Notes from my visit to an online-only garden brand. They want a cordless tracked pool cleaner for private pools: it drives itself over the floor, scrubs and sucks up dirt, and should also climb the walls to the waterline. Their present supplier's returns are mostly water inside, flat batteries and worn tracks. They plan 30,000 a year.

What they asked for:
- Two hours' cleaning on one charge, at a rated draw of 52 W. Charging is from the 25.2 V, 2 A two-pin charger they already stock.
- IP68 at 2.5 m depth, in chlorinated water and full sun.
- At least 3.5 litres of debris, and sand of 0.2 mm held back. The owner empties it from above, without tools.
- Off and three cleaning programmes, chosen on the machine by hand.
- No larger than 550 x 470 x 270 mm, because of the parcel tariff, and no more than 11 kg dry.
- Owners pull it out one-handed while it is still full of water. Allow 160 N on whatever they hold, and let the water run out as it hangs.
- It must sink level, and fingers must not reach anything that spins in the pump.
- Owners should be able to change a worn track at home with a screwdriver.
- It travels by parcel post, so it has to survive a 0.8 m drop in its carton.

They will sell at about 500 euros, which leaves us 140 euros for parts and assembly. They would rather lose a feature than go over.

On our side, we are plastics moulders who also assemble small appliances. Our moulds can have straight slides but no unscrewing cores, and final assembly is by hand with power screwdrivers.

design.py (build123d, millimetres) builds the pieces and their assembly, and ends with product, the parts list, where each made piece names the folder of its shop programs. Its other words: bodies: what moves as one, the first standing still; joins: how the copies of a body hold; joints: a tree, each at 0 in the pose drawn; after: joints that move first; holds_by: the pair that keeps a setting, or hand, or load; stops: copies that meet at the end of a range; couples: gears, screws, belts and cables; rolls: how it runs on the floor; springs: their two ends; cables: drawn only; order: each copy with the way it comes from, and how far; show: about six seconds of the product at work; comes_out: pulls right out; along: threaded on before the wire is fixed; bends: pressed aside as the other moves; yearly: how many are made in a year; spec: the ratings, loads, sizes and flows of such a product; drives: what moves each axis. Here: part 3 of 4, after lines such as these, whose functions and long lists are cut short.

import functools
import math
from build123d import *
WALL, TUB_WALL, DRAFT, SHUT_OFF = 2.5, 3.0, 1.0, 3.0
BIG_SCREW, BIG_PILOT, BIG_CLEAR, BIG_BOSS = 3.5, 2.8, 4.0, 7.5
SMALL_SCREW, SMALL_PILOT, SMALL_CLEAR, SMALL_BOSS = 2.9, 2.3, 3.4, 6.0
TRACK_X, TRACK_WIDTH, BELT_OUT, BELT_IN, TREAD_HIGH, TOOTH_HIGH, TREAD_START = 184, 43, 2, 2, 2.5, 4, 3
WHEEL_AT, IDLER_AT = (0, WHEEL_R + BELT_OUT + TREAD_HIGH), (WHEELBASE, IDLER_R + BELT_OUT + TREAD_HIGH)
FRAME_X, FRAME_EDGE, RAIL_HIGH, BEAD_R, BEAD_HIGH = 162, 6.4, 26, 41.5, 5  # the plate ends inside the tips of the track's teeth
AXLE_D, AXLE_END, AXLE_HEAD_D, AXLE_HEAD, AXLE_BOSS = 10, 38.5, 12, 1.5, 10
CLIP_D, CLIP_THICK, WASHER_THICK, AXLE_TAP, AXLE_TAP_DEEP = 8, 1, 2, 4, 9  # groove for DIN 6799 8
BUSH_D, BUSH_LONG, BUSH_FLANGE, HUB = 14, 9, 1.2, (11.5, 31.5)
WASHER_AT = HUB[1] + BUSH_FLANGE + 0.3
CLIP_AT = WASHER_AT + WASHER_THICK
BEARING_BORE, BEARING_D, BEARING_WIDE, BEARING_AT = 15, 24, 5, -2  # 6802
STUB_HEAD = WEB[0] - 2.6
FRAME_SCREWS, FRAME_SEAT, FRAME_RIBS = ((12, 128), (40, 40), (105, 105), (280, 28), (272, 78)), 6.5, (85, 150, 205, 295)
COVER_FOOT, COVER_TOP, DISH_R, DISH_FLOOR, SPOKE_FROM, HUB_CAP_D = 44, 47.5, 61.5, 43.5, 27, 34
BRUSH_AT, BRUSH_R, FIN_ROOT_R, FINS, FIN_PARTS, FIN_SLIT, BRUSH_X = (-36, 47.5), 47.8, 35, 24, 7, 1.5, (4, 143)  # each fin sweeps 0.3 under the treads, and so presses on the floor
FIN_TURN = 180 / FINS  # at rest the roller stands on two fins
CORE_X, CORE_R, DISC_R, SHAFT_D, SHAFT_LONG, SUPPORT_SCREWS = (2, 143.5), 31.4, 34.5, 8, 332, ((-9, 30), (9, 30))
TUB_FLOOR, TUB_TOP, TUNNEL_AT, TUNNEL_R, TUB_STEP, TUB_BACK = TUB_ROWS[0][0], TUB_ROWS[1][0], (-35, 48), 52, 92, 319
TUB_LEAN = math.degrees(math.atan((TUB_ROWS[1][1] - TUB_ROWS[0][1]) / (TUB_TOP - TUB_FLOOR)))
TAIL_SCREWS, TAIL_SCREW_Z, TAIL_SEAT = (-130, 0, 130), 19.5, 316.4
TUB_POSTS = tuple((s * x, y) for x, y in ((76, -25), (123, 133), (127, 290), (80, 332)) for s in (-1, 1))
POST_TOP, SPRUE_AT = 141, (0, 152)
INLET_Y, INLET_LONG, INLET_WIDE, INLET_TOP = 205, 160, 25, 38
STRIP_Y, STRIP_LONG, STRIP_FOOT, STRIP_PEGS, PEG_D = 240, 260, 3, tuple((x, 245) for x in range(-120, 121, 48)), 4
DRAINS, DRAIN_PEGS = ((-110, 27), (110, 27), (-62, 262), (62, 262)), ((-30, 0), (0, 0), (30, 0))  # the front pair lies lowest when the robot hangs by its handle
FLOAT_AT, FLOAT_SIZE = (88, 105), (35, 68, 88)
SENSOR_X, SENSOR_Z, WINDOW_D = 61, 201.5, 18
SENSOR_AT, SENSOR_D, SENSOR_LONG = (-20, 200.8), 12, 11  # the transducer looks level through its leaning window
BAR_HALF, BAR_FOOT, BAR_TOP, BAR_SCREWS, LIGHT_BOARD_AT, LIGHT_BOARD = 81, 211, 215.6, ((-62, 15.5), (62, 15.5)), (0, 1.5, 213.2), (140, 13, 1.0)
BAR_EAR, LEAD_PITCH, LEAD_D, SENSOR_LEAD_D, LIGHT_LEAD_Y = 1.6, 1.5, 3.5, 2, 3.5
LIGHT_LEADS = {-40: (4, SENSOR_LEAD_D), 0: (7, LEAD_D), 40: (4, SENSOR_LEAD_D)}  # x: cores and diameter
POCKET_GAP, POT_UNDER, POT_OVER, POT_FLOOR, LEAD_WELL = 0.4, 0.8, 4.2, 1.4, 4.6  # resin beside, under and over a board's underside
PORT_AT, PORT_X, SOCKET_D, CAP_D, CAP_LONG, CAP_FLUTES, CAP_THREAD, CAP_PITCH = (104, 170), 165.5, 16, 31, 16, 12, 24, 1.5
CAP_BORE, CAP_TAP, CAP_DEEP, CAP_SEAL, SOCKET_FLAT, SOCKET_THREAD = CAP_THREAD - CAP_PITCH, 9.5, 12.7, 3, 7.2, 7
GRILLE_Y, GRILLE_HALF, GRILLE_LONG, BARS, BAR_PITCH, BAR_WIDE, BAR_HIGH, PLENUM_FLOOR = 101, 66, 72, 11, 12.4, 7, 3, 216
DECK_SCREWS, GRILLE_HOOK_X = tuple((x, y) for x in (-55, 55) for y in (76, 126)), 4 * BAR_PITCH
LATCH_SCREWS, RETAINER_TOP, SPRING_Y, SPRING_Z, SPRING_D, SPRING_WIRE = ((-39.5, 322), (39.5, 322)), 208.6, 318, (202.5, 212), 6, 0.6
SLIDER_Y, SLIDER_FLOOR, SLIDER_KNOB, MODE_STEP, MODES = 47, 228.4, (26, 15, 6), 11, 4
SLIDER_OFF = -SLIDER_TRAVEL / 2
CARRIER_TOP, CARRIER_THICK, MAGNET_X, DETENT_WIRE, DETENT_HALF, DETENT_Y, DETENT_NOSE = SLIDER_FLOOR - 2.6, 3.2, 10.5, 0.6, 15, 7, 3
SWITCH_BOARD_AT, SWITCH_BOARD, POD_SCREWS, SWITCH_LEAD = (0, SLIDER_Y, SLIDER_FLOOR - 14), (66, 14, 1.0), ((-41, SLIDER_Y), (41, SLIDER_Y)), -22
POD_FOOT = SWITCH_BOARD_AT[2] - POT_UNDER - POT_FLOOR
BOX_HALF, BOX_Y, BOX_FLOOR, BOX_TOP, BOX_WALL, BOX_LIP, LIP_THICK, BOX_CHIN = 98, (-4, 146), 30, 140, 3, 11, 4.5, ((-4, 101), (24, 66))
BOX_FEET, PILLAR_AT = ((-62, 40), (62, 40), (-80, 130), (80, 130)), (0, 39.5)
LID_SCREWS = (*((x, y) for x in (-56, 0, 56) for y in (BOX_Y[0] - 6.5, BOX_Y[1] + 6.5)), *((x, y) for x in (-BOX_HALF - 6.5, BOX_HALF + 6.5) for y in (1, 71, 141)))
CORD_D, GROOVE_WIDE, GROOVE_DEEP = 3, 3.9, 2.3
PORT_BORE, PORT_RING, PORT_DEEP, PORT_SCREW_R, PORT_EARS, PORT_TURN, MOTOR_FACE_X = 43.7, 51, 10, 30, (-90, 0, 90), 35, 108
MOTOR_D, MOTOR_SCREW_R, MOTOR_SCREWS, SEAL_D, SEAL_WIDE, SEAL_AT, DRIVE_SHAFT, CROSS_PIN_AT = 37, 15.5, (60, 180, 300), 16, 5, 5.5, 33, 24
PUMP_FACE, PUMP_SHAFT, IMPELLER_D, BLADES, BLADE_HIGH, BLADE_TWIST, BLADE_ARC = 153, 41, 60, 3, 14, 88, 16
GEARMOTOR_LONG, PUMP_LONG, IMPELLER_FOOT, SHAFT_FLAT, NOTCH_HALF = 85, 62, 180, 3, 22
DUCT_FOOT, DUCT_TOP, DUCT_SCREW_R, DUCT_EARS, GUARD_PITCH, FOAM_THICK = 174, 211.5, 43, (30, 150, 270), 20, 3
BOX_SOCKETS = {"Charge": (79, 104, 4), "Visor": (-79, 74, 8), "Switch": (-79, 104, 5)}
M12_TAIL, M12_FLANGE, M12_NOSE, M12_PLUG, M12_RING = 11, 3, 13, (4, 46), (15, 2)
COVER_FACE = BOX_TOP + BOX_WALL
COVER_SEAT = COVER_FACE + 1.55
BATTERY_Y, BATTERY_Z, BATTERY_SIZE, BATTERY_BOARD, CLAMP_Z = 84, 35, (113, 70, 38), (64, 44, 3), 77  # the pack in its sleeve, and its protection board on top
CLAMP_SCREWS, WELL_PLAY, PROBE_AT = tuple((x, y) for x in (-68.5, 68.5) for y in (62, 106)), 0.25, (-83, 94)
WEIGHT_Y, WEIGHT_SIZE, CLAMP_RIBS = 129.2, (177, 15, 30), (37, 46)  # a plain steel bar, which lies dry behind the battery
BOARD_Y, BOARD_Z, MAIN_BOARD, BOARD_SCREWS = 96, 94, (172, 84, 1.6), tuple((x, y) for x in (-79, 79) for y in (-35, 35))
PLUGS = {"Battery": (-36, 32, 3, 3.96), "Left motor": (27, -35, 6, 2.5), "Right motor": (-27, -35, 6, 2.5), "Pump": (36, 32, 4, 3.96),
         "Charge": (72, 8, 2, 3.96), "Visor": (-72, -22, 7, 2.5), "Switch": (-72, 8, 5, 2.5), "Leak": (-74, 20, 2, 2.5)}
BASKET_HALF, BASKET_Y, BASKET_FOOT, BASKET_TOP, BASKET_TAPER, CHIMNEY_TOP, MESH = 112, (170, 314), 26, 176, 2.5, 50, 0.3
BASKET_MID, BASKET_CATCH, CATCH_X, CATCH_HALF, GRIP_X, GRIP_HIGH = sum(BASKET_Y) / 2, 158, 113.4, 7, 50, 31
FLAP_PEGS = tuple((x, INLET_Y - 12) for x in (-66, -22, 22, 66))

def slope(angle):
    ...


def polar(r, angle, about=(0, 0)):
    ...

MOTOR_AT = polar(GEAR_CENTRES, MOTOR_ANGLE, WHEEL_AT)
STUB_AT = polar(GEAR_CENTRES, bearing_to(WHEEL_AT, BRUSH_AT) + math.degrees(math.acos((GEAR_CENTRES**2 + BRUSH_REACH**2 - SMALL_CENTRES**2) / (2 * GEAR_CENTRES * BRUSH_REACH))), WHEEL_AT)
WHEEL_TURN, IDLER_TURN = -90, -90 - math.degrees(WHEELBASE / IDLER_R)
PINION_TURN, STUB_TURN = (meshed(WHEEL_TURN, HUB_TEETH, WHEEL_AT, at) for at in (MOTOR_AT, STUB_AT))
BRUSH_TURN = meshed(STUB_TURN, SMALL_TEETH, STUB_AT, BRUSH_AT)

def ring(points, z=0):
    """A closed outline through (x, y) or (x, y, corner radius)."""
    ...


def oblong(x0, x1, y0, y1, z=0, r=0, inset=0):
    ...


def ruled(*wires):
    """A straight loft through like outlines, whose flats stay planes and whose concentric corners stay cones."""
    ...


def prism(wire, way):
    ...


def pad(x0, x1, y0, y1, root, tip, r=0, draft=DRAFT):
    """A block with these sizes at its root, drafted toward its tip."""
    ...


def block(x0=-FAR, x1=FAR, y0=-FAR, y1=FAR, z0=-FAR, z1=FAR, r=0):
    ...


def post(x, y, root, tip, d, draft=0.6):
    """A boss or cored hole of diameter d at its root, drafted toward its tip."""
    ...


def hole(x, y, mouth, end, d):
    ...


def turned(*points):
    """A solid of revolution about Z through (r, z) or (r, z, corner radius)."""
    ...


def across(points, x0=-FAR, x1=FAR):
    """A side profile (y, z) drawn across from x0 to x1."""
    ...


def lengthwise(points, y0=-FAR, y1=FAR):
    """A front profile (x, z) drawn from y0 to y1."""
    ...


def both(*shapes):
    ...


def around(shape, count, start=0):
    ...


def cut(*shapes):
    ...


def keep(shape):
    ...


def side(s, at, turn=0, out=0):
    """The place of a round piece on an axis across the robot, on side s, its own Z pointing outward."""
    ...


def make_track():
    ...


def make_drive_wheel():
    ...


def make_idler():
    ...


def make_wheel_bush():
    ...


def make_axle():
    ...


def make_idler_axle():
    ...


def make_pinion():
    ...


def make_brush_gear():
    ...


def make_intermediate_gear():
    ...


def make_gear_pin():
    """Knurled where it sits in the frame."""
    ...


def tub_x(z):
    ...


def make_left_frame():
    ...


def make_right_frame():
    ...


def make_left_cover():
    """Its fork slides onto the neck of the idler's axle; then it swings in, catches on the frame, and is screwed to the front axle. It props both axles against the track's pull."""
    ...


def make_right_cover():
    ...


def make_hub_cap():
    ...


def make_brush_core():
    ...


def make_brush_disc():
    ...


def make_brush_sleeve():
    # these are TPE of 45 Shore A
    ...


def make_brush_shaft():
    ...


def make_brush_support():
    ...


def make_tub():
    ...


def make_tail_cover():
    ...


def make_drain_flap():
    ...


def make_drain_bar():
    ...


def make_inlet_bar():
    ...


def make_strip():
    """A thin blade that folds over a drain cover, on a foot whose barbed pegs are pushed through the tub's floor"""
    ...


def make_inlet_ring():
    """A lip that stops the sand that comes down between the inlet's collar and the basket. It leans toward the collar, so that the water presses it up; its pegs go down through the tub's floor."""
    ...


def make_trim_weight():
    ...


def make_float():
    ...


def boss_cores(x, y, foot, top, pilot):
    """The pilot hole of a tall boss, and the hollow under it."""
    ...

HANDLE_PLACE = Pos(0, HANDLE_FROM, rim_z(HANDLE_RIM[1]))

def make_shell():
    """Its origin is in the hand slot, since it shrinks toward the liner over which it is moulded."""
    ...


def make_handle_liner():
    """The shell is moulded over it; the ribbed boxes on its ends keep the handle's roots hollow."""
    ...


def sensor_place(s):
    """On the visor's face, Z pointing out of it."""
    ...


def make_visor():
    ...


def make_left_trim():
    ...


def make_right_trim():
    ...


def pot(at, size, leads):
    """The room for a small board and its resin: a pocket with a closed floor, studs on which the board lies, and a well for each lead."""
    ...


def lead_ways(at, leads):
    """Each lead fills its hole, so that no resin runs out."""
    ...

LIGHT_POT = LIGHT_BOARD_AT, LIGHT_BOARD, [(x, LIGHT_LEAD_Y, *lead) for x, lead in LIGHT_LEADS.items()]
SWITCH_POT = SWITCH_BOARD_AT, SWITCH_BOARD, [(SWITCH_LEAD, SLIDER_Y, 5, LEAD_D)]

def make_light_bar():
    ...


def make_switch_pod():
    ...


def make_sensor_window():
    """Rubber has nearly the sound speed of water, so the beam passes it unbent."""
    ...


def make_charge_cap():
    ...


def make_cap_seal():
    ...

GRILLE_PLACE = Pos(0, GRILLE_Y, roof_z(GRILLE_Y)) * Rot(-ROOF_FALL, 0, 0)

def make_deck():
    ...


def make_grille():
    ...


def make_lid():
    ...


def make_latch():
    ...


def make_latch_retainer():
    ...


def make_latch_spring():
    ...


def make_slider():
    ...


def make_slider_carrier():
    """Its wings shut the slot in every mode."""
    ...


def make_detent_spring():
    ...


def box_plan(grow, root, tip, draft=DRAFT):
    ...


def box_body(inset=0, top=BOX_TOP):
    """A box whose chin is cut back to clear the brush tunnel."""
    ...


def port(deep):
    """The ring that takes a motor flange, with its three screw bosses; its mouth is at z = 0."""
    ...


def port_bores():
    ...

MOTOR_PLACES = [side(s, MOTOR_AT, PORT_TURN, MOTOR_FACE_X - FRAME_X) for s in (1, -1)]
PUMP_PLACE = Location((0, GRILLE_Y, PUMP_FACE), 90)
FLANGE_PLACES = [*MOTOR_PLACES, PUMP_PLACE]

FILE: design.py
def make_dry_box():
    floor, lip, half = BOX_FLOOR + BOX_WALL, BOX_TOP - LIP_THICK, BATTERY_SIZE[0] / 2 + WELL_PLAY
    with BuildPart() as p:
        add([box_body(), box_plan(BOX_LIP, BOX_TOP, lip)])
        add([place * shape for place in MOTOR_PLACES for shape in port(PORT_DEEP + 2)])
        add([post(x, y, lip, lip - 8.5, BIG_BOSS) for x, y in LID_SCREWS])
        add([post(x, y, BOX_FLOOR, TUB_FLOOR + TUB_WALL, BIG_BOSS + 0.5) for x, y in BOX_FEET])
        cut(box_body(BOX_WALL, BOX_TOP + 1))
        cut(box_plan(0.5 + GROOVE_WIDE / 2, BOX_TOP, BOX_TOP - GROOVE_DEEP, 0) - box_plan(0.5 - GROOVE_WIDE / 2, BOX_TOP, BOX_TOP - GROOVE_DEEP, 0))
        # battery well, posts of the clamp, and a pillar and ribs against the water's pressure
        y0, y1 = BATTERY_Y - BATTERY_SIZE[1] / 2 - WELL_PLAY, BATTERY_Y + BATTERY_SIZE[1] / 2 + WELL_PLAY
        add(pad(-half - 2.2, half + 2.2, y0 - 2.2, y1 + 2.2, floor, floor + 16, 3, 0.6) - pad(-half, half, y0, y1, floor, floor + 16, 1, -0.6))
        add([shape for x, y in CLAMP_SCREWS for shape in (post(x, y, floor, CLAMP_Z - 12, 13), post(x, y, CLAMP_Z - 12, CLAMP_Z, BIG_BOSS + 0.3))])
        add(post(*PILLAR_AT, floor, BOX_TOP - 0.1, 15.6, 0.8))
        cut(post(*PILLAR_AT, BOX_FLOOR, BOX_TOP - BOX_WALL, 10.2, 0.8), *(post(x, y, BOX_FLOOR, CLAMP_Z - 12 - BOX_WALL, 7.4) for x, y in CLAMP_SCREWS))
        end, back = WEIGHT_SIZE[0] / 2 + WELL_PLAY, WEIGHT_Y + WEIGHT_SIZE[1] / 2 + WELL_PLAY  # the ribs also seat the trim weight
        ribs = [pad(x - 1.5, x + 1.5, back, BOX_Y[1] + 2, floor, 88, draft=0.6) for x in (-60, -30, 30, 60)] + both(*(pad(end, BOX_HALF + 2, y - 1.5, y + 1.5, floor, 88, draft=0.6) for y in (76, WEIGHT_Y)))
        add([rib & box_body(1.5) for rib in ribs])
        cut(*(place * shape for place in MOTOR_PLACES for shape in port_bores()))
        cut(*(post(x, y, BOX_TOP, BOX_TOP - 11, BIG_PILOT) for x, y in LID_SCREWS), *(post(x, y, TUB_FLOOR + TUB_WALL, BOX_FLOOR, BIG_PILOT) for x, y in BOX_FEET), *(post(x, y, CLAMP_Z, CLAMP_Z - 12, BIG_PILOT) for x, y in CLAMP_SCREWS))
    return p.part


DUCT_SCREWS = [polar(DUCT_SCREW_R, a, (0, GRILLE_Y)) for a in DUCT_EARS]

def make_box_cover():
    top, low, inner, front = BOX_TOP + BOX_WALL, BOX_TOP - 9, BOX_HALF - BOX_WALL - 0.3, GRILLE_Y - DUCT_SCREW_R
    with BuildPart() as p:
        add(box_plan(BOX_LIP, BOX_TOP, top))
        add(box_plan(-BOX_WALL - 0.25, BOX_TOP, low, 2) - box_plan(-BOX_WALL - 2.6, BOX_TOP, low, -1))
        add([pad(1.2 - inner, inner - 1.2, y - 1.1, y + 1.1, BOX_TOP, low) for y in (12, 52)] + both(*(pad(x - 1.1, x + 1.1, BOX_Y[0] + 4.5, BOX_Y[1] - 4.5, BOX_TOP, low) for x in (45,))))
        add(both(pad(26, inner - 1.2, 125, 127.2, BOX_TOP, low)))
        add([PUMP_PLACE * shape for shape in port(PORT_DEEP)] + [post(x, y, top, DUCT_FOOT, BIG_BOSS + 0.7) for x, y in DUCT_SCREWS])
        # outside, ribs tie the duct's bosses to the port, and both to the middle of the pillar
        add([Pos(0, GRILLE_Y) * Rot(0, 0, a) * pad(PORT_RING / 2 - 1, DUCT_SCREW_R - 2.5, -1.2, 1.2, top, PUMP_FACE - 1) for a in DUCT_EARS])
        add([lengthwise([(-BOX_HALF, top), (BOX_HALF, top), (55, top + 13), (-55, top + 13)], 40, 70) & pad(-100, 100, front - 1.2, front + 1.2, top, top + 13),
             across([(BOX_Y[0] + 3, top), (front, top), (front, top + 13), (25, top + 13)], -9, 9) & pad(-1.2, 1.2, -20, 80, top, top + 13)])
        add([post(x, y, top, COVER_SEAT, 24) for x, y, _ in BOX_SOCKETS.values()])
        cut(*(hole(x, y, top, COVER_SEAT, sum(M12_RING) + 2.9) - hole(x, y, top, COVER_SEAT, M12_RING[0] - 0.1) for x, y, _ in BOX_SOCKETS.values()))
        cut(*(PUMP_PLACE * shape for shape in port_bores()), *(core for x, y in DUCT_SCREWS for core in boss_cores(x, y, BOX_TOP, DUCT_FOOT, BIG_PILOT)))
        cut(*(hole(x, y, BOX_TOP, top, BIG_CLEAR) for x, y in LID_SCREWS), *(hole(x, y, BOX_TOP, COVER_SEAT, 12.2) for x, y, _ in BOX_SOCKETS.values()))
    return p.part


def make_box_gasket():
    path = oblong(-BOX_HALF, BOX_HALF, *BOX_Y, 0, 10, -0.5)
    with BuildPart() as p:
        with BuildSketch(Plane(path @ 0, z_dir=path % 0)):
            Circle(CORD_D / 2)
        sweep(path=path)
    return p.part


def make_motor_flange():
    r, top, bore, pilot = PORT_BORE / 2 - 0.15, SEAL_AT + 2 * SEAL_WIDE, SEAL_D / 2 - 0.02, SEAL_D / 2 + 2.75
    with BuildPart() as p:
        with BuildSketch():
            Circle(PORT_RING / 2)
            for a in PORT_EARS:
                with Locations(polar(PORT_SCREW_R - 3, a)):
                    SlotCenterToCenter(6, 8, rotation=a)
        extrude(amount=BOX_WALL)
        add([turned((MOTOR_D / 2 + 0.3, 0), (r, 0), (r - 0.07, -7.2), (r - 0.6, -8), (MOTOR_D / 2 + 0.45, -8)),
             turned((0, BOX_WALL), (pilot, BOX_WALL), (pilot - 0.12, top - 0.6), (pilot - 0.7, top), (0, top))])
        cut(turned((0, 0), (6.1, 0), (6.1, 2.6), (4.4, 2.6), (4.4, SEAL_AT), (bore - 0.09, SEAL_AT), (bore, top - 0.5), (bore + 0.4, top), (0, top)))
        cut(*(hole(*polar(MOTOR_SCREW_R, a), 0, BOX_WALL, 3.2) for a in MOTOR_SCREWS), *(hole(*polar(PORT_SCREW_R, a), 0, BOX_WALL, SMALL_CLEAR) for a in PORT_EARS))
    return p.part


def make_pump_flange():
    """The same shape in stainless steel: it leads the pump motor's 10 to 15 W into the water, at about 1 K/W."""
    return make_motor_flange()


def blade_sector(start, arc, z, r=IMPELLER_D / 2):
    a, b, c, d = (Vector(*polar(radius, t), z) for radius, t in ((5, start), (r, start), (r, start + arc), (5, start + arc)))
    return Face(Wire([Edge.make_line(a, b), Edge.make_three_point_arc(b, Vector(*polar(r, start + arc / 2), z), c), Edge.make_line(c, d), Edge.make_line(d, a)]))


def blade_tips():
    """The wedge that trims a blade's edges square."""
    return prism(ring([(0, 0), *(polar(40, a) for a in (9, -40, 7 - BLADE_TWIST))], -1), (0, 0, 20))


def make_impeller():
    seat = PUMP_FACE + PUMP_SHAFT - IMPELLER_FOOT
    blade = Solid.extrude_linear_with_rotation(blade_sector(0, BLADE_ARC, 1), (0, 0, 1), (0, 0, BLADE_HIGH), -BLADE_TWIST)
    with BuildPart() as p:
        add(around(blade & blade_tips(), BLADES))
        add(post(0, 0, 0, seat + WALL, 14.5))
        cut(post(0, 0, 0, seat, SHAFT_D + 0.25, 0.55) & pad(-9, SHAFT_FLAT + 0.13, -9, 9, 0, seat, draft=0.55), hole(0, 0, 0, 20, 4.4))
    return p.part


def make_duct():
    """A bell mouth, with a ring of bars under it that keeps fingers from the impeller."""
    r, top = IMPELLER_D / 2 + 1, DUCT_TOP - DUCT_FOOT
    bar = pad(r + 5.5, r + 10.5, -1.3, 1.3, 0, COVER_FACE + 2 - DUCT_FOOT, 0.8, 0.6)
    with BuildPart() as p:
        revolve(Plane.XZ * Face(ring([(r + 5, 0), (r + 11, 0), (r + 10.9, WALL), (r + 7.4, WALL), (r + 2.6, 6, 3), (r + 2.1, top), (r - 0.2, top), (r + 0.2, 3.5, 4)])), Axis.Z)
        add([Rot(0, 0, a) * block(r + 8, DUCT_SCREW_R + 6, -6, 6, 0, WALL, 1.5) for a in DUCT_EARS])
        add([post(*at, 0, -2, BIG_BOSS + 4) - post(*at, -2, 0, BIG_BOSS + 0.95, 10) for at in (polar(DUCT_SCREW_R, a) for a in DUCT_EARS)])  # pilots on the cover's bosses
        add([Rot(0, 0, a) * bar for a in range(DUCT_EARS[0] % GUARD_PITCH, 360, GUARD_PITCH) if a not in DUCT_EARS])
        cut(*(hole(*polar(DUCT_SCREW_R, a), 0, WALL, BIG_CLEAR) for a in DUCT_EARS))
    return p.part


def make_duct_seal():
    """Between the duct's mouth and the deck, so that pumped water does not return."""
    return tube(IMPELLER_D + 1, IMPELLER_D + 11, 0, FOAM_THICK)


def make_battery_clamp():
    top, (long, wide, _) = CLAMP_Z + WALL, MAIN_BOARD
    with BuildPart() as p:
        add(block(2 - long / 2, long / 2 - 2, BOARD_Y - wide / 2 + 2, BOARD_Y + wide / 2 - 2, CLAMP_Z, top, 5))
        add([pad(-80, 80, BOARD_Y + y - 0.9, BOARD_Y + y + 0.9, top, top + 6) for y in (-24, 0, 20)] + both(pad(78.1, 79.9, BOARD_Y - 33, BOARD_Y + 33, top, top + 8)))
        add(both(*(pad(x - 1, x + 1, BATTERY_Y - 27, BATTERY_Y + 31, CLAMP_Z, BATTERY_Z + BATTERY_SIZE[2]) for x in CLAMP_RIBS)))  # bear on the cells, beside the protection board
        add(both(*(pad(x - 1, x + 1, WEIGHT_Y - 6, WEIGHT_Y + 6, CLAMP_Z, BOX_FLOOR + BOX_WALL + WEIGHT_SIZE[2]) for x in CLAMP_RIBS)))  # bear on the trim weight
        add([post(x, BOARD_Y + y, top, BOARD_Z, SMALL_BOSS + 0.4) for x, y in BOARD_SCREWS])
        cut(block(-NOTCH_HALF, NOTCH_HALF, BOARD_Y + 24, 160, CLAMP_Z, top, 3), *(hole(x, y, CLAMP_Z, top, BIG_CLEAR) for x, y in CLAMP_SCREWS), *(post(x, BOARD_Y + y, BOARD_Z, top + 1, SMALL_PILOT) for x, y in BOARD_SCREWS))
    return p.part


def make_battery_pad():
    with BuildPart() as p:
        with BuildSketch():
            RectangleRounded(BATTERY_SIZE[0] - 3, BATTERY_SIZE[1] - 3, 3)
        extrude(amount=FOAM_THICK)
    return p.part


def main_board_outline():
    x, y = MAIN_BOARD[0] / 2, MAIN_BOARD[1] / 2
    front = GRILLE_Y - BOARD_Y - NOTCH_HALF
    return [(-x, -y, 3), (x, -y, 3), (x, y, 3), (NOTCH_HALF, y, 2), (NOTCH_HALF, front, 18), (-NOTCH_HALF, front, 18), (-NOTCH_HALF, y, 2), (-x, y, 3)]


def small_board_outline(size):
    return [(a * size[0] / 2, b * size[1] / 2, 1) for a, b in ((-1, -1), (1, -1), (1, 1), (-1, 1))]


def make_main_board():
    with BuildPart() as p:
        extrude(Face(ring(main_board_outline())), amount=MAIN_BOARD[2], dir=(0, 0, 1))
        cut(*(hole(x, y, 0, 2, 3.2) for x, y in BOARD_SCREWS))
        cut(*(hole(x + (k - (poles - 1) / 2) * pitch, y, 0, 2, 1.7) for x, y, poles, pitch in PLUGS.values() if pitch > 3 for k in range(poles)))
    return p.part


def make_light_board():
    with BuildPart() as p:
        extrude(Face(ring(small_board_outline(LIGHT_BOARD))), amount=LIGHT_BOARD[2], dir=(0, 0, 1))
    return p.part


def make_switch_board():
    with BuildPart() as p:
        extrude(Face(ring(small_board_outline(SWITCH_BOARD))), amount=SWITCH_BOARD[2], dir=(0, 0, 1))
    return p.part


# ---------------------------------------------------------------- basket

def basket_body(inset=0, low=BASKET_FOOT, high=BASKET_TOP):
    return ruled(*(oblong(-BASKET_HALF, BASKET_HALF, *BASKET_Y, z, 16, inset + (BASKET_TOP - z) * slope(BASKET_TAPER)) for z in (low, high)))


def make_basket_mesh():
    """Welded to the inside of the frame, against which the flow presses it."""
    with BuildPart() as p:
        add(basket_body(WALL, BASKET_FOOT + 6, BASKET_CATCH - 1))
        cut(basket_body(WALL + MESH, BASKET_FOOT, BASKET_TOP))
    return p.part


def make_basket():
    x, y0, y1 = INLET_LONG / 2 + WALL + 0.4, INLET_Y - INLET_WIDE / 2 - WALL - 0.4, INLET_Y + INLET_WIDE / 2 + WALL + 0.4
    rows = (BASKET_FOOT + 11, 91), (98, BASKET_CATCH - 6)
    with BuildPart() as p:
        add([basket_body(), block(-BASKET_HALF - 3, BASKET_HALF + 3, BASKET_Y[0] - 3, BASKET_Y[1] + 3, BASKET_TOP - WALL, BASKET_TOP, 19)])
        cut(basket_body(WALL, BASKET_FOOT + WALL))
        cut(*(lengthwise([(at - 20, a, 3), (at + 20, a, 3), (at + 20, b, 3), (at - 20, b, 3)], 100, 400) for at in (-70.5, -23.5, 23.5, 70.5) for a, b in rows))
        cut(*(across([(BASKET_MID + at - 23, a, 3), (BASKET_MID + at + 23, a, 3), (BASKET_MID + at + 23, b, 3), (BASKET_MID + at - 23, b, 3)], -200, 200) for at in (-26.5, 26.5) for a, b in rows))
        cut(*both(block(BASKET_HALF + 0.3, 200, BASKET_MID - CATCH_HALF - 5, BASKET_MID + CATCH_HALF + 5, BASKET_CATCH, 200)))
        add(both(lengthwise([(BASKET_HALF - 2, BASKET_CATCH), (CATCH_X, BASKET_CATCH), (CATCH_X, BASKET_CATCH + 1), (BASKET_HALF - 2, BASKET_CATCH + 6)], BASKET_MID - CATCH_HALF, BASKET_MID + CATCH_HALF)))
        add(pad(-x - WALL, x + WALL, y0 - WALL, y1 + WALL, BASKET_FOOT, CHIMNEY_TOP, 10.4))
        cut(pad(-x, x, y0, y1, BASKET_FOOT, CHIMNEY_TOP - WALL, 7.9), block(-77, 77, INLET_Y - 7.5, INLET_Y + 13, 40, 60, 3))
        add([hole(x, y, CHIMNEY_TOP, CHIMNEY_TOP + 3, PEG_D) for x, y in FLAP_PEGS])
    return p.part


def make_inlet_flap():
    """A clamped edge, a thin hinge, and a plate that is stiff enough to bridge the slot under a basket full of water."""
    with BuildPart() as p:
        with BuildSketch():
            RectangleRounded(164, 35, 5)
            with Locations(*((x, y - INLET_Y + 0.5) for x, y in FLAP_PEGS)):
                Circle(PEG_D / 2 - 0.04, mode=Mode.SUBTRACT)
        extrude(amount=3)
        cut(across([(-20, 1), (-7, 1), (-6.8, 0.7), (-3.5, 0.7), (-1.5, 3), (-20, 3)], -90, 90))
    return p.part


def make_cover_mesh():
    with BuildPart() as p:
        add(block(-101, 101, BASKET_Y[0] + 9, BASKET_Y[1] - 9, BASKET_TOP - MESH, BASKET_TOP, 4))
    return p.part


def make_basket_cover():
    """Its two hooks reach round the basket from outside, so that the pull on the grip draws them tighter."""
    top, x, hook = BASKET_TOP + WALL, BASKET_HALF - WALL - 0.75, CATCH_X + 0.3
    y0, y1, catch = BASKET_MID - CATCH_HALF, BASKET_MID + CATCH_HALF, BASKET_CATCH - 0.3
    tab = lengthwise([(hook - 0.25, BASKET_TOP), (hook, catch), (hook + 0.1, catch - 8), (hook + 1.8, catch - 8), (hook + 2.1, BASKET_TOP)], y0 - 5, y1 + 5)
    barb = lengthwise([(hook + 1, catch), (hook - 2, catch), (hook - 2, catch - 1), (hook + 1, catch - 6)], y0, y1)
    with BuildPart() as p:
        add([block(-BASKET_HALF - 3, BASKET_HALF + 3, BASKET_Y[0] - 3, BASKET_Y[1] + 3, BASKET_TOP, top, 19), block(-hook - 2.1, hook + 2.1, y0 - 4, y1 + 4, BASKET_TOP, top)])
        add(pad(-x - 0.4, x + 0.4, BASKET_Y[0] + 2.9, BASKET_Y[1] - 2.9, BASKET_TOP, BASKET_TOP - 3, 13.2, 3) - block(-x + 1.5, x - 1.5, BASKET_Y[0] + 4.8, BASKET_Y[1] - 4.8, r=11.4))
        cut(*(block(at - 21.5, at + 21.5, BASKET_MID + way * 12, BASKET_MID + way * 58, r=3) for at in (-75, -25, 25, 75) for way in (-1, 1)))
        add(both(tab & pad(100, 130, y0 - 4, y1 + 4, BASKET_TOP, catch - 9, draft=0.6), barb, hole(GRIP_X + 4, BASKET_MID, top, top + WALL, PEG_D)))
        add([pad(-x, x, BASKET_MID + way * 9.4, BASKET_MID + way * 11.4, top, top + 7) for way in (-1, 1)])
        cut(*both(hook_window()))
    return p.part


def hook_window():
    """The way of the mould down to a barb."""
    low, high = BASKET_CATCH - 0.3, BASKET_TOP + WALL
    return ruled(*(oblong(CATCH_X - 1.7 - k, CATCH_X + 0.3 + k / 4, BASKET_MID - CATCH_HALF - k, BASKET_MID + CATCH_HALF + k, z) for z, k in ((low, 0), (high, (high - low) * slope(SHUT_OFF)))))


def make_basket_grip():
    x, high = GRIP_X, GRIP_HIGH - 3
    half = [(x + 9, 0), (x + 9, 3), (x - 1.2, 3, 1), (x - 5, high + 3, 8)]
    inner = [(x - 7.6, high, 5), (x - 3.7, 0)]
    with BuildPart() as p:
        add(lengthwise([*half, *((-a, *rest) for a, *rest in (*half[::-1], *inner[::-1])), *inner], -12, 12))
        keep(pad(-70, 70, -9, 9, 0, GRIP_HIGH + 1))
        cut(*both(hole(x + 4, 0, 0, 3, PEG_D + 0.2)))
    return p.part


# ---------------------------------------------------------------- bought parts

def pan_screw(d, long, head_d, head_high, point):
    with BuildPart() as p:
        revolve(Plane.XZ * Face(ring([(0, head_high), (head_d * 0.3, head_high), (head_d / 2, head_high * 0.55), (head_d / 2, 0), (d / 2, 0), (d / 2, point[0] - long), (point[1] / 2, -long), (0, -long)])), Axis.Z)
        cut(*around(pad(-head_d * 0.27, head_d * 0.27, -d * 0.13, d * 0.13, head_high, head_high * 0.4, draft=8), 4)[:2])
    return p.part


def tube(bore, outside, z0, z1):
    with BuildPart() as p:
        with BuildSketch(Plane.XY.offset(z0)):
            Circle(outside / 2)
            if bore:
                Circle(bore / 2, mode=Mode.SUBTRACT)
        extrude(amount=z1 - z0)
    return p.part


def make_big_screw():
    return pan_screw(BIG_SCREW, 13, 6.6, 2.9, (2.8, 0.7))


def make_small_screw():
    return pan_screw(SMALL_SCREW, 9.5, 5.5, 2.4, (2.3, 0.6))


def make_m4_screw():
    return pan_screw(4, 10, 8, 3.1, (0.5, 3.1))


def make_m3_screw():
    return pan_screw(3, 8, 5.6, 2.4, (0.4, 2.3))


def nut(d, flats, high):
    with BuildPart() as p:
        with BuildSketch():
            RegularPolygon(flats / 2, 6, major_radius=False)
            Circle(d / 2, mode=Mode.SUBTRACT)
        extrude(amount=high)
    return p.part


def make_clip():
    with BuildPart() as p:
        with BuildSketch():
            Circle(8)
            Circle(CLIP_D / 2, mode=Mode.SUBTRACT)
            with Locations((5, 0)):
                Rectangle(10, 6.5, mode=Mode.SUBTRACT)
        extrude(amount=CLIP_THICK)
    return p.part


def make_shaft_seal():
    r = SHAFT_D / 2
    with BuildPart() as p:
        revolve(Plane.XZ * Face(ring([(r + 0.3, 0), (SEAL_D / 2, 0), (SEAL_D / 2, SEAL_WIDE), (6.8, SEAL_WIDE), (6.8, 1.4), (5.4, 1.4), (5.4, 4.2), (r + 0.4, 4.2), (r - 0.02, 3.5), (r - 0.02, 3.1), (r + 0.3, 2)])), Axis.Z)
    return p.part


def make_o_ring(bore, cord):
    with BuildPart() as p:
        Torus((bore + cord) / 2, cord / 2)
    return p.part


def motor(profile):
    """A 37 mm motor face: a pilot, and three M3 holes on a 31 mm circle."""
    with BuildPart() as p:
        revolve(Plane.XZ * Face(ring([(SHAFT_D / 2 + 0.02, -12), (SHAFT_D / 2 + 0.02, 2.4), (6, 2.4), (6, 0), (MOTOR_D / 2, 0), *profile, (0, profile[-1][1]), (0, -12)])), Axis.Z)
        cut(*(hole(*polar(MOTOR_SCREW_R, a), 0, -6.5, 3) for a in MOTOR_SCREWS))
    return p.part


def make_gearmotor():
    return motor([(MOTOR_D / 2, -27), (17.8, -27), (17.8, -76, 1.5), (16, -76), (16, -GEARMOTOR_LONG, 1)])


def make_pump_motor():
    return motor([(MOTOR_D / 2, -6), (18, -6), (18, 12 - PUMP_LONG), (MOTOR_D / 2, 12 - PUMP_LONG), (MOTOR_D / 2, -PUMP_LONG, 2)])


def make_gearmotor_shaft():
    with BuildPart() as p:
        add(turned((0, -11.9), (SHAFT_D / 2, -11.9), (SHAFT_D / 2, DRIVE_SHAFT - 0.8), (SHAFT_D / 2 - 0.5, DRIVE_SHAFT), (0, DRIVE_SHAFT)))
        cut(Plane.YZ * hole(0, CROSS_PIN_AT, -5, 5, 3))
    return p.part


def make_pump_shaft():
    with BuildPart() as p:
        add(hole(0, 0, -11.9, PUMP_SHAFT, SHAFT_D))
        cut(block(x0=SHAFT_FLAT, z0=IMPELLER_FOOT - PUMP_FACE - 1), hole(0, 0, PUMP_SHAFT, PUMP_SHAFT - 9, 4))
    return p.part


def make_battery():
    (wide, long, high), (x, y, z) = BATTERY_SIZE, BATTERY_BOARD
    with BuildPart() as p:
        with BuildSketch(Plane.XZ):
            with Locations((0, high / 2)):
                RectangleRounded(wide, high, 9)
        extrude(amount=long / 2, both=True)
        add(pad(-x / 2, x / 2, -y / 2, y / 2, high, high + z, 3, 30))
    return p.part


def make_leak_probe():
    with BuildPart() as p:
        add([block(-8, 8, -6, 2, 0, 5, 1), *(Plane.XZ * hole(x, 0.8, -2, -5, 1) for x in (-3, 3))])
    return p.part


def plug_high(name):
    return 16.5 if PLUGS[name][3] > 3 else 10


def make_plug(name):
    """A keyed JST header with its plug in it: VH at 3.96, XH at 2.5."""
    _, _, poles, pitch = PLUGS[name]
    long, wide, high = (poles - 1) * pitch + 4.6, 8.5 if pitch > 3 else 5.8, plug_high(name)
    with BuildPart() as p:
        Box(long, wide, high - 3, align=(Align.CENTER, Align.CENTER, Align.MIN))
        Box(long - 1.4, wide - 1.6, high, align=(Align.CENTER, Align.CENTER, Align.MIN))
        cut(*both(block(long / 2 - 3, long / 2 - 2, -wide, 0.7 - wide / 2, 2, high)))
    return p.part


def make_box_socket():
    with BuildPart() as p:
        revolve(Plane.XZ * Face(ring([(0, -M12_TAIL), (6, -M12_TAIL), (6, 0), (11.5, 0), (11.5, M12_FLANGE), (6, M12_FLANGE), (6, M12_NOSE), (0, M12_NOSE)])), Axis.Z)
        cut(*both(block(x0=10.5, z0=1)))
    return p.part


def make_lead_plug():
    """14 across, so that the nut of the charging socket passes over it."""
    low, top = M12_PLUG
    with BuildPart() as p:
        revolve(Plane.XZ * Face(ring([(6, low), (7, low), (7, low + 14), (6.4, low + 15), (6.4, top - 12), (3.4, top), (0, top), (0, M12_NOSE), (6, M12_NOSE)])), Axis.Z)
    return p.part


def make_socket():
    with BuildPart() as p:
        revolve(Plane.XZ * Face(ring([(0, -15), (SOCKET_D / 2, -15), (SOCKET_D / 2, 0), (CAP_THREAD / 2, 0), (CAP_THREAD / 2, SOCKET_THREAD), (10, SOCKET_THREAD), (10, 10.3), (7, 10.3), (7, 1), (0, 1)])), Axis.Z)
        add([hole(x, 0, 1, 8, d) for x, d in ((-3, 2), (3, 2.5))])
        cut(block(x0=SOCKET_FLAT, z1=0))
    return p.part


def make_sensor():
    with BuildPart() as p:
        Cylinder(SENSOR_D / 2, SENSOR_LONG, align=(Align.CENTER, Align.CENTER, Align.MAX))
        chamfer(p.edges().filter_by(GeomType.CIRCLE), 0.5)
    return p.part


def make_desiccant():
    with BuildPart() as p:
        add(block(-25, 25, -8, 8, 0, 22, 5))
    return p.part


def potting(at, size, leads):
    """The resin all round a small board, with room for its parts."""
    (x, y, z), (long, wide, thick) = at, size
    with BuildPart() as p:
        add(pot(at, size, leads))
        cut(prism(ring([(x + a, y + b, r) for a, b, r in small_board_outline(size)], z), (0, 0, thick)), block(x - long / 2 + 1, x + long / 2 - 1, y - wide / 2 + 1, y + wide / 2 - 1, z + thick, z + thick + 1.5))
        cut(*lead_ways(at, leads))
    return p.part


def make_light_potting():
    return potting(*LIGHT_POT)


def make_switch_potting():
    return potting(*SWITCH_POT)


# ---------------------------------------------------------------- places

SIDES = (1, -1)
DOWN = Rot(180, 0, 0)
AXLES = [side(s, at) for at in (WHEEL_AT, IDLER_AT) for s in SIDES]
WHEELS = [side(s, at, turn) for at, turn in ((WHEEL_AT, WHEEL_TURN), (IDLER_AT, IDLER_TURN)) for s in SIDES]
BEARINGS = [side(s, at, 0, BEARING_AT) for at in (MOTOR_AT, BRUSH_AT) for s in SIDES]
ROLLERS, DISCS = ([side(s, BRUSH_AT, turn, -FRAME_X) for s in SIDES] for turn in (FIN_TURN, BRUSH_TURN))
DRIVE_SHAFTS = [side(s, MOTOR_AT, PINION_TURN, MOTOR_FACE_X - FRAME_X) for s in SIDES]
PORT_PLACE = side(1, PORT_AT, 0, PORT_X - FRAME_X)
CARRIER_PLACE = Pos(SLIDER_OFF, SLIDER_Y, CARRIER_TOP)
BOARD_TOP = BOARD_Z + MAIN_BOARD[2]


def at_height(points, z):
    return [Pos(x, y, z) for x, y in points]


def on_board(name):
    return Pos(PLUGS[name][0], BOARD_Y + PLUGS[name][1], BOARD_TOP)


def on_cover(name, z=COVER_SEAT):
    return Pos(*BOX_SOCKETS[name][:2], z)


if __name__ == "__main__":
    big, small, m4, m3 = make_big_screw(), make_small_screw(), make_m4_screw(), make_m3_screw()
    track, wheel, idler, bush, axle, idler_axle = make_track(), make_drive_wheel(), make_idler(), make_wheel_bush(), make_axle(), make_idler_axle()
    pinion, intermediate, brush_gear, hub_cap = make_pinion(), make_intermediate_gear(), make_brush_gear(), make_hub_cap()
    core, disc, sleeve, flange, seal = make_brush_core(), make_brush_disc(), make_brush_sleeve(), make_motor_flange(), make_shaft_seal()
    gearmotor, drive_shaft, o_ring, socket_ring, clip = make_gearmotor(), make_gearmotor_shaft(), make_o_ring(43, 2), make_o_ring(*M12_RING), make_clip()
    drain_flap, drain_bar, foam, sensor, window = make_drain_flap(), make_drain_bar(), make_float(), make_sensor(), make_sensor_window()
    inner_ring, outer_ring, wave_washer = tube(BEARING_BORE, 17.9, 0, BEARING_WIDE), tube(18, BEARING_D, 0, BEARING_WIDE), tube(4.3, 9, 0, 0.5)
    washer, stub, cross_pin, socket_nut = tube(10.5, 20, 0, WASHER_THICK), make_gear_pin(), tube(1.8, 3, 0, 14), nut(12, 18, 6)
    box_socket, lead_plug = make_box_socket(), make_lead_plug()
    assembly = Compound(children=[
        Pos(0, 0, 0) * make_tub(),  # Tub-1
        Pos(0, 0, 0) * make_tail_cover(),  # Tail cover-1
        *[Pos(x, TAIL_SEAT + WALL, TAIL_SCREW_Z) * Rot(-90, 0, 0) * big for x in TAIL_SCREWS],  # Tail screw
        *[Pos(x, y - 6, TUB_FLOOR - 1.5) * drain_flap for x, y in DRAINS],  # Drain flap
        *[place * drain_bar for place in at_height(DRAINS, TUB_FLOOR - 3)],  # Drain flap bar
        Pos(0, 0, 0) * make_strip(),  # Rubber strip-1
        Pos(0, 0, 0) * make_inlet_ring(),  # Inlet ring-1
        *[Pos(s * (tub_x(FLOAT_AT[1]) - TUB_WALL), *FLOAT_AT) * Rot(0, -s * (90 - TUB_LEAN), 0) * foam for s in SIDES],  # Float
        Location(Plane.YZ.offset(FRAME_X)) * make_left_frame(),  # Left frame-1
        Location(Plane.YZ.offset(-FRAME_X)) * make_right_frame(),  # Right frame-1
        *[side(s, at, 0, FRAME_SEAT + WALL) * big for s in SIDES for at in FRAME_SCREWS],  # Frame screw
        *[place * axle for place in AXLES[:2]],  # Axle
        *[place * idler_axle for place in AXLES[2:]],  # Idler axle
        *[place * wheel for place in WHEELS[:2]],  # Drive wheel
        *[place * idler for place in WHEELS[2:]],  # Idler
        *[place * end * bush for place in WHEELS for end in (Pos(0, 0, HUB[0]) * DOWN, Pos(0, 0, HUB[1]))],  # Wheel bush
        *[place * Pos(0, 0, WASHER_AT) * washer for place in AXLES],  # Axle washer
        *[place * Pos(0, 0, CLIP_AT + 0.02) * clip for place in AXLES],  # Axle clip
        *[Location(Plane.YZ.offset(s * TRACK_X)) * track for s in SIDES],  # Track
        *[place * outer_ring for place in BEARINGS],  # Bearing outer ring
        *[place * inner_ring for place in BEARINGS],  # Bearing inner ring
        *[side(s, MOTOR_AT, PINION_TURN) * pinion for s in SIDES],  # Pinion
        *[side(s, STUB_AT, 0, STUB_HEAD) * stub for s in SIDES],  # Gear pin
        *[side(s, STUB_AT, STUB_TURN) * intermediate for s in SIDES],  # Intermediate gear
        *[side(s, BRUSH_AT, BRUSH_TURN) * brush_gear for s in SIDES],  # Brush gear
        Location(Plane.YZ.offset(FRAME_X)) * make_left_cover(),  # Left side cover-1
        Location(Plane.YZ.offset(-FRAME_X)) * make_right_cover(),  # Right side cover-1
        *[side(s, WHEEL_AT, 0, DISH_FLOOR - WALL) * wave_washer for s in SIDES],  # Hub washer
        *[side(s, WHEEL_AT, 0, DISH_FLOOR - WALL + 0.5) * m4 for s in SIDES],  # Hub screw
        *[side(s, WHEEL_AT, 90 - 90 * s, DISH_FLOOR) * hub_cap for s in SIDES],  # Hub cap
        *[place * core for place in ROLLERS],  # Brush core
        *[place * disc for place in DISCS],  # Brush disc
        *[place * sleeve for place in ROLLERS],  # Brush sleeve
        side(1, BRUSH_AT, 0, -FRAME_X) * make_brush_shaft(),  # Brush shaft-1
        Pos(0, 0, 0) * make_brush_support(),  # Brush support-1
        *[place * DOWN * small for place in at_height(SUPPORT_SCREWS, TUB_FLOOR - WALL)],  # Support screw
        Pos(0, 0, 0) * make_dry_box(),  # Dry box-1
        *[place * DOWN * big for place in at_height(BOX_FEET, TUB_FLOOR)],  # Box foot screw
        Pos(0, 0, BOX_TOP - GROOVE_DEEP / 2) * make_box_gasket(),  # Box gasket-1
        Pos(0, 0, 0) * make_box_cover(),  # Box cover-1
        *[place * big for place in at_height(LID_SCREWS, COVER_FACE)],  # Box cover screw
        *[place * flange for place in MOTOR_PLACES],  # Motor flange
        PUMP_PLACE * make_pump_flange(),  # Pump flange-1
        *[place * Pos(0, 0, -1.45) * o_ring for place in FLANGE_PLACES],  # Flange O-ring
        *[place * Pos(0, 0, SEAL_AT + k * SEAL_WIDE) * seal for place in FLANGE_PLACES for k in (0, 1)],  # Shaft seal
        *[place * Pos(*polar(MOTOR_SCREW_R, a), BOX_WALL) * m3 for place in FLANGE_PLACES for a in MOTOR_SCREWS],  # Motor sealing screw
        *[place * Pos(*polar(PORT_SCREW_R, a), BOX_WALL) * small for place in FLANGE_PLACES for a in PORT_EARS],  # Flange screw
        *[place * gearmotor for place in MOTOR_PLACES],  # Gearmotor
        *[place * drive_shaft for place in DRIVE_SHAFTS],  # Gearmotor shaft
        *[place * Pos(-7, 0, CROSS_PIN_AT) * Rot(0, 90, 0) * cross_pin for place in DRIVE_SHAFTS],  # Cross pin
        PUMP_PLACE * make_pump_motor(),  # Pump motor-1
        PUMP_PLACE * make_pump_shaft(),  # Pump shaft-1
        PUMP_PLACE * Pos(0, 0, IMPELLER_FOOT - PUMP_FACE) * make_impeller(),  # Impeller-1
        PUMP_PLACE * Pos(0, 0, PUMP_SHAFT + WALL) * wave_washer,  # Impeller washer-1
        PUMP_PLACE * Pos(0, 0, PUMP_SHAFT + WALL + 0.5) * m4,  # Impeller screw-1
        Pos(0, GRILLE_Y, DUCT_FOOT) * make_duct(),  # Pump duct-1
        *[place * big for place in at_height(DUCT_SCREWS, DUCT_FOOT + WALL)],  # Duct screw

        Pos(0, BATTERY_Y, BOX_FLOOR + BOX_WALL) * make_battery_pad(),  # Battery pad-1
        Pos(0, BATTERY_Y, BATTERY_Z) * make_battery(),  # Battery-1
        Pos(0, WEIGHT_Y, BOX_FLOOR + BOX_WALL) * make_trim_weight(),  # Trim weight-1
        Pos(0, 0, 0) * make_battery_clamp(),  # Battery clamp-1
        *[place * big for place in at_height(CLAMP_SCREWS, CLAMP_Z + WALL)],  # Clamp screw
        Pos(38, 37.5, BOX_FLOOR + BOX_WALL) * make_desiccant(),  # Desiccant bag-1
        Pos(*PROBE_AT, BOX_FLOOR + BOX_WALL) * make_leak_probe(),  # Leak probe-1
        Pos(0, BOARD_Y, BOARD_Z) * make_main_board(),  # Main board-1
        *[Pos(0, BOARD_Y) * place * small for place in at_height(BOARD_SCREWS, BOARD_TOP)],  # Board screw
        on_board("Battery") * make_plug("Battery"),  # Battery plug-1
        on_board("Left motor") * make_plug("Left motor"),  # Left motor plug-1
        on_board("Right motor") * make_plug("Right motor"),  # Right motor plug-1
        on_board("Pump") * make_plug("Pump"),  # Pump plug-1
        on_board("Charge") * make_plug("Charge"),  # Charge plug-1
        on_board("Visor") * make_plug("Visor"),  # Visor plug-1
        on_board("Switch") * make_plug("Switch"),  # Switch plug-1
        on_board("Leak") * make_plug("Leak"),  # Leak plug-1
        on_cover("Charge") * box_socket,  # Charge box socket-1
        on_cover("Visor") * box_socket,  # Visor box socket-1
        on_cover("Switch") * box_socket,  # Switch box socket-1
        *[on_cover(name, (COVER_FACE + COVER_SEAT) / 2) * socket_ring for name in BOX_SOCKETS],  # Box socket O-ring
        *[on_cover(name, BOX_TOP - 6) * socket_nut for name in BOX_SOCKETS],  # Box socket nut
        on_cover("Charge") * lead_plug,  # Charge lead plug-1
        on_cover("Visor") * lead_plug,  # Visor lead plug-1
        on_cover("Switch") * lead_plug,  # Switch lead plug-1
        Pos(0, 0, 0) * make_basket(),  # Basket-1
        Pos(0, 0, 0) * make_basket_mesh(),  # Basket filter mesh-1
        Pos(0, INLET_Y - 0.5, CHIMNEY_TOP) * make_inlet_flap(),  # Inlet flap-1
        Pos(0, FLAP_PEGS[0][1], CHIMNEY_TOP + 1) * make_inlet_bar(),  # Inlet flap bar-1
        Pos(0, 0, 0) * make_basket_cover(),  # Basket cover-1
        Pos(0, 0, 0) * make_cover_mesh(),  # Cover filter mesh-1
        Pos(0, BASKET_MID, BASKET_TOP + WALL) * make_basket_grip(),  # Basket grip-1
        HANDLE_PLACE * make_shell(),  # Upper shell-1
        *[place * big for place in at_height(TUB_POSTS, POST_TOP + WALL)],  # Shell screw
        Pos(0, 0, 0) * make_handle_liner(),  # Handle liner-1
        Pos(0, 0, 0) * make_visor(),  # Visor-1
        Pos(0, 0, 0) * make_left_trim(),  # Left trim-1
        Pos(0, 0, 0) * make_right_trim(),  # Right trim-1
        *[sensor_place(s) * window for s in SIDES],  # Sensor window
        *[Pos(s * SENSOR_X, *SENSOR_AT) * Rot(90, 0, 0) * sensor for s in SIDES],  # Ultrasonic sensor
        Pos(0, 0, 0) * make_light_bar(),  # Light bar-1
        Pos(*LIGHT_BOARD_AT) * make_light_board(),  # Light board-1
        Pos(0, 0, 0) * make_light_potting(),  # Light potting-1
        *[place * small for place in at_height(BAR_SCREWS, BAR_FOOT + BAR_EAR)],  # Light bar screw
        Pos(0, 0, 0) * make_switch_pod(),  # Switch pod-1
        Pos(*SWITCH_BOARD_AT) * make_switch_board(),  # Switch board-1
        Pos(0, 0, 0) * make_switch_potting(),  # Switch potting-1
        *[place * small for place in at_height(POD_SCREWS, POD_FOOT + 2)],  # Pod screw
        PORT_PLACE * make_socket(),  # Charge socket-1
        PORT_PLACE * Pos(0, 0, -WALL - 8) * nut(SOCKET_D, 24, 8),  # Socket nut-1
        PORT_PLACE * make_charge_cap(),  # Charge cap-1
        PORT_PLACE * Pos(0, 0, CAP_DEEP - CAP_SEAL) * make_cap_seal(),  # Cap seal-1
        Pos(0, 0, 0) * make_deck(),  # Deck-1
        Pos(0, GRILLE_Y, PLENUM_FLOOR - WALL - FOAM_THICK) * make_duct_seal(),  # Duct seal-1
        *[place * big for place in at_height(DECK_SCREWS, PLENUM_FLOOR)],  # Deck screw
        GRILLE_PLACE * make_grille(),  # Outlet grille-1
        Pos(SLIDER_OFF, SLIDER_Y, SLIDER_FLOOR + 0.1) * make_slider(),  # Mode slider-1
        CARRIER_PLACE * make_slider_carrier(),  # Slider carrier-1
        CARRIER_PLACE * Pos(0, 0, -CARRIER_THICK) * DOWN * small,  # Slider screw-1
        CARRIER_PLACE * Pos(MAGNET_X, -0.5, -4.2) * tube(0, 6, 0, 3),  # Slider magnet-1
        CARRIER_PLACE * Pos(0, 0, -DETENT_WIRE / 2 - 0.3) * make_detent_spring(),  # Detent spring-1
        Pos(0, 0, 0) * make_lid(),  # Lid-1
        Pos(0, 0, 0) * make_latch(),  # Latch-1
        Pos(0, SPRING_Y, SPRING_Z[0]) * make_latch_spring(),  # Latch spring-1
        Pos(0, 0, 0) * make_latch_retainer(),  # Latch retainer-1
        *[place * DOWN * small for place in at_height(LATCH_SCREWS, RETAINER_TOP - WALL)],  # Retainer screw
    ])


# ---------------------------------------------------------------- product

WHITE, GREY, DARK, BLUE, BLACK = "#f2f2f2 plastic", "#707275 plastic", "#626365 plastic", "#1f78c8 plastic", "black plastic"
NATURAL, STAINLESS, ACETAL = "#e6e3d8 plastic", "stainless steel 316", "acetal (POM)"
X, Y, Z = [1, 0, 0], [0, 1, 0], [0, 0, 1]


def made(material, finish, *names, **more):
    return {name: {"folder": name.lower().replace(" ", "_"), "material": material, "finish": finish, **more} for name in names}


def bought(what, *names, **more):
    return {name: {"bought": what, **more} for name in names}


def copies(name, first, last=None):
    return [f"{name}-{k}" for k in (range(first, last + 1) if last else range(1, first + 1))]


def thread(d, pitch, a, b, male=False):
    return {"male": male, "d": d, "pitch": pitch, "from": list(a), "to": list(b)}


def put(names, way=None, travel=30, **more):
    return {"put": [names] if isinstance(names, str) else names, **({"from": list(way), "travel": travel} if way else {}), **more}


def hinge(name, at, axis=X, on="chassis", **more):
    return {"name": name, "type": "hinge", "on": on, "moves": name, "at": list(at), "axis": axis, **more}


UP, BELOW = (0, 0, 1), (0, 0, -1)
HANDS = ((1, "left", 1), (2, "right", -1))
FACE_THREADS = [thread(3, 0.5, (*polar(MOTOR_SCREW_R, a), 0), (*polar(MOTOR_SCREW_R, a), -6.5)) for a in MOTOR_SCREWS]
GEARMOTOR = "37 mm geared DC motor 24 V 12 W, 70:1, 65 rpm, 1 N m, with Hall encoder and suppression capacitors"
PUMP_MOTOR = "37 mm brushless motor 24 V 45 W, 2800 rpm, 0.12 N m, with built-in driver, Hall encoder and two ball bearings"
FLANGES = ("Motor flange-1", "Motor flange-2", "Pump flange-1")


def motor_steps(k, way, motor_copies):
    back = [-v for v in way]
    return [put(FLANGES[k - 1]), put(f"Shaft seal-{2 * k - 1}", way), put(f"Shaft seal-{2 * k}", way), put(motor_copies, back, 60),
            put(copies("Motor sealing screw", 3 * k - 2, 3 * k), way), put(f"Flange O-ring-{k}", back, 100)]


def plug_top(name):
    return ["chassis", [PLUGS[name][0], BOARD_Y + PLUGS[name][1], BOARD_TOP + plug_high(name)], [0, 0, -1]]


def lead(d, *points):
    return {"d": d, "finish": "black rubber", "through": [p if p[0] == "chassis" else ["chassis", list(p[0]), list(p[1])] for p in points]}


def box_lead(name):
    """From a socket in the cover to the board, with a loop that lets the cover lift 70."""
    x, y, _ = BOX_SOCKETS[name]
    way, z = -math.copysign(1, x), COVER_SEAT - M12_TAIL
    return lead(3, ((x, y, z), BELOW), ((x + 10 * way, y, z - 10), (way, 0, 0)), ((x + 27 * way, y, z - 10), (way, 0, 0)), ((x + 37 * way, y + 10, z - 11), Y), ((x + 27 * way, y + 20, z - 11), (-way, 0, 0)),
                ((x + 12.5 * way, y + 10, BOARD_TOP + plug_high(name) + 11), (-0.48 * way, -0.87, -0.05)), plug_top(name))


def lead_end(name):
    return (*BOX_SOCKETS[name][:2], COVER_SEAT + M12_PLUG[1]), BELOW


def pot_lead(x, y, z, way):
    """The straight run between the pads of a potted board and the mouth of its well."""
    points = [((x, y, z), way), ((x, y, z - LEAD_WELL - POT_FLOOR - 0.5), way)]
    return points if way == BELOW else points[::-1]


def sensor_lead(s):
    y, z = SENSOR_AT
    return lead(SENSOR_LEAD_D, ((s * SENSOR_X, y + SENSOR_LONG, z), Y), ((s * 55, 1.5, 196.5), (-s * 0.8, 0.4, -0.4)), ((s * 44, LIGHT_LEAD_Y, 197), (-s * 0.8, 0, 0.6)),
                *pot_lead(s * max(LIGHT_LEADS), LIGHT_LEAD_Y, LIGHT_BOARD_AT[2], UP))


product = {
    "name": "Cordless tracked pool cleaner robot",
    "yearly": 30000,
    "pieces": {
        **made("ASA", GREY, "Tub", "Tail cover", "Left frame", "Right frame", "Drain flap bar"),
        **made("ASA", WHITE, "Upper shell", "Deck", "Outlet grille", "Lid", "Left side cover", "Right side cover"),
        **made("ASA", BLUE, "Handle liner", "Left trim", "Right trim"),
        **made("ASA", BLACK, "Switch pod", "Slider carrier"),
        **made("ASA", BLACK, "Charge cap", threads=[thread(CAP_THREAD, CAP_PITCH, (0, 0, 0), (0, 0, CAP_TAP))]),
        **made("ABS", "chrome", "Hub cap"),
        **made("PC", BLACK, "Visor"),
        **made("PC", "#19e86b plastic", "Light bar"),
        **made("TPU", DARK, "Track"),
        **made("TPE", DARK, "Brush sleeve"),
        **made("PP", BLUE, "Brush core", "Brush disc"),
        **made("PP", "#d9dcdf plastic", "Basket", "Basket cover", "Basket grip", "Inlet flap bar"),
        **made(ACETAL, "#3c3d3f plastic", "Drive wheel", "Idler", "Brush gear"),
        **made(ACETAL, NATURAL, "Wheel bush", "Pinion", "Intermediate gear", "Latch retainer"),
        **made(ACETAL, WHITE, "Mode slider"),
        **made(ACETAL, BLUE, "Latch", "Brush support"),
        **made("PC-ABS V0", "#2b2d30 plastic", "Dry box", "Box cover", "Battery clamp"),
        **made("PP-GF30", BLACK, "Motor flange", "Impeller", "Pump duct"),
        **made("silicone", "#c9ccce rubber", "Box gasket", "Drain flap", "Inlet flap", "Inlet ring", "Cap seal"),
        **made("silicone", "black rubber", "Rubber strip"),
        **made("rubber EPDM", "black rubber", "Sensor window"),
        **made("foam", "#dcdcd4 plastic", "Float", "Battery pad", "Duct seal"),
        **made(STAINLESS, "stainless steel", "Axle", threads=[thread(AXLE_TAP, 0.7, (0, 0, AXLE_END), (0, 0, AXLE_END - AXLE_TAP_DEEP))]),
        **made(STAINLESS, "stainless steel", "Idler axle", "Brush shaft", "Gear pin", "Pump flange"),
        **made("mild steel S235", "zinc steel", "Trim weight"),
        **made("stainless spring steel 301", "stainless steel", "Detent spring", flexible=True),
        **made("stainless steel 304", "stainless steel", "Latch spring"),
        **made("FR4", "green", "Main board", "Light board", "Switch board"),
        **bought("TAPPING 3.5x13", "Tail screw", "Frame screw", "Box foot screw", "Box cover screw", "Duct screw", "Clamp screw", "Shell screw", "Deck screw", material=STAINLESS, finish="stainless steel"),
        **bought("TAPPING 2.9x9.5", "Support screw", "Flange screw", "Board screw", "Light bar screw", "Pod screw", "Slider screw", "Retainer screw", material=STAINLESS, finish="stainless steel"),
        **bought("ISO7045 M4x10", "Hub screw", "Impeller screw", material=STAINLESS, finish="stainless steel"),
        **bought("sealing pan head screw M3x8 with an O-ring under its head and a nylon locking patch", "Motor sealing screw", material=STAINLESS, finish="stainless steel", grams=0.8, threads=[thread(3, 0.5, (0, 0, 0), (0, 0, -8), True)]),
        **bought("ISO7089 M10", "Axle washer", material=STAINLESS, finish="stainless steel"),
        **bought("DIN137 M4", "Hub washer", "Impeller washer", material=STAINLESS, finish="stainless steel"),
        **bought("DIN6799 8", "Axle clip", material=STAINLESS, finish="stainless steel"),
        **bought("slotted spring pin ISO 8752, 3 x 14", "Cross pin", material=STAINLESS, finish="stainless steel", grams=0.5),
        **bought("BEARING 6802", "Bearing outer ring", "Bearing inner ring", material=STAINLESS),
        **bought("ORING 43x2", "Flange O-ring", material="rubber EPDM"),
        **bought("rotary shaft lip seal 8 x 16 x 5, FKM, stainless spring", "Shaft seal", material="rubber FKM", finish="black rubber", grams=1.5),
        **bought("ORING 15x2", "Box socket O-ring", material="rubber EPDM"),
        **{f"{name} box socket": {"bought": f"M12 panel socket IP68, {poles} poles, potted leads", "material": "PBT-GF30", "finish": BLACK, "grams": 7,
                                  "threads": [thread(12, 1, (0, 0, M12_FLANGE), (0, 0, M12_NOSE), True), thread(12, 1.5, (0, 0, 0), (0, 0, -M12_TAIL), True)]} for name, (_, _, poles) in BOX_SOCKETS.items()},
        **{f"{name} lead plug": {"bought": f"M12 plug IP68, {poles} poles, moulded on its lead", "material": "PBT-GF30", "finish": BLACK, "grams": 8,
                                 "threads": [thread(12, 1, (0, 0, M12_PLUG[0]), (0, 0, M12_NOSE))]} for name, (_, _, poles) in BOX_SOCKETS.items()},
        **bought("ISO4035 M12x1.5", "Box socket nut", material="PA6", finish=BLACK),
        **bought("ISO4035 M16x1.5", "Socket nut", material="PA6", finish=BLACK),
        **bought("MAGNET 6x3", "Slider magnet", finish="black paint"),  # neodymium, epoxy coated
        **bought(GEARMOTOR, "Gearmotor", material="steel", finish="zinc steel", grams=340, threads=FACE_THREADS),
        **bought(GEARMOTOR, "Gearmotor shaft", material=STAINLESS, finish="stainless steel", grams=18),
        **bought(PUMP_MOTOR, "Pump motor", material="steel", finish="zinc steel", grams=280, threads=FACE_THREADS),
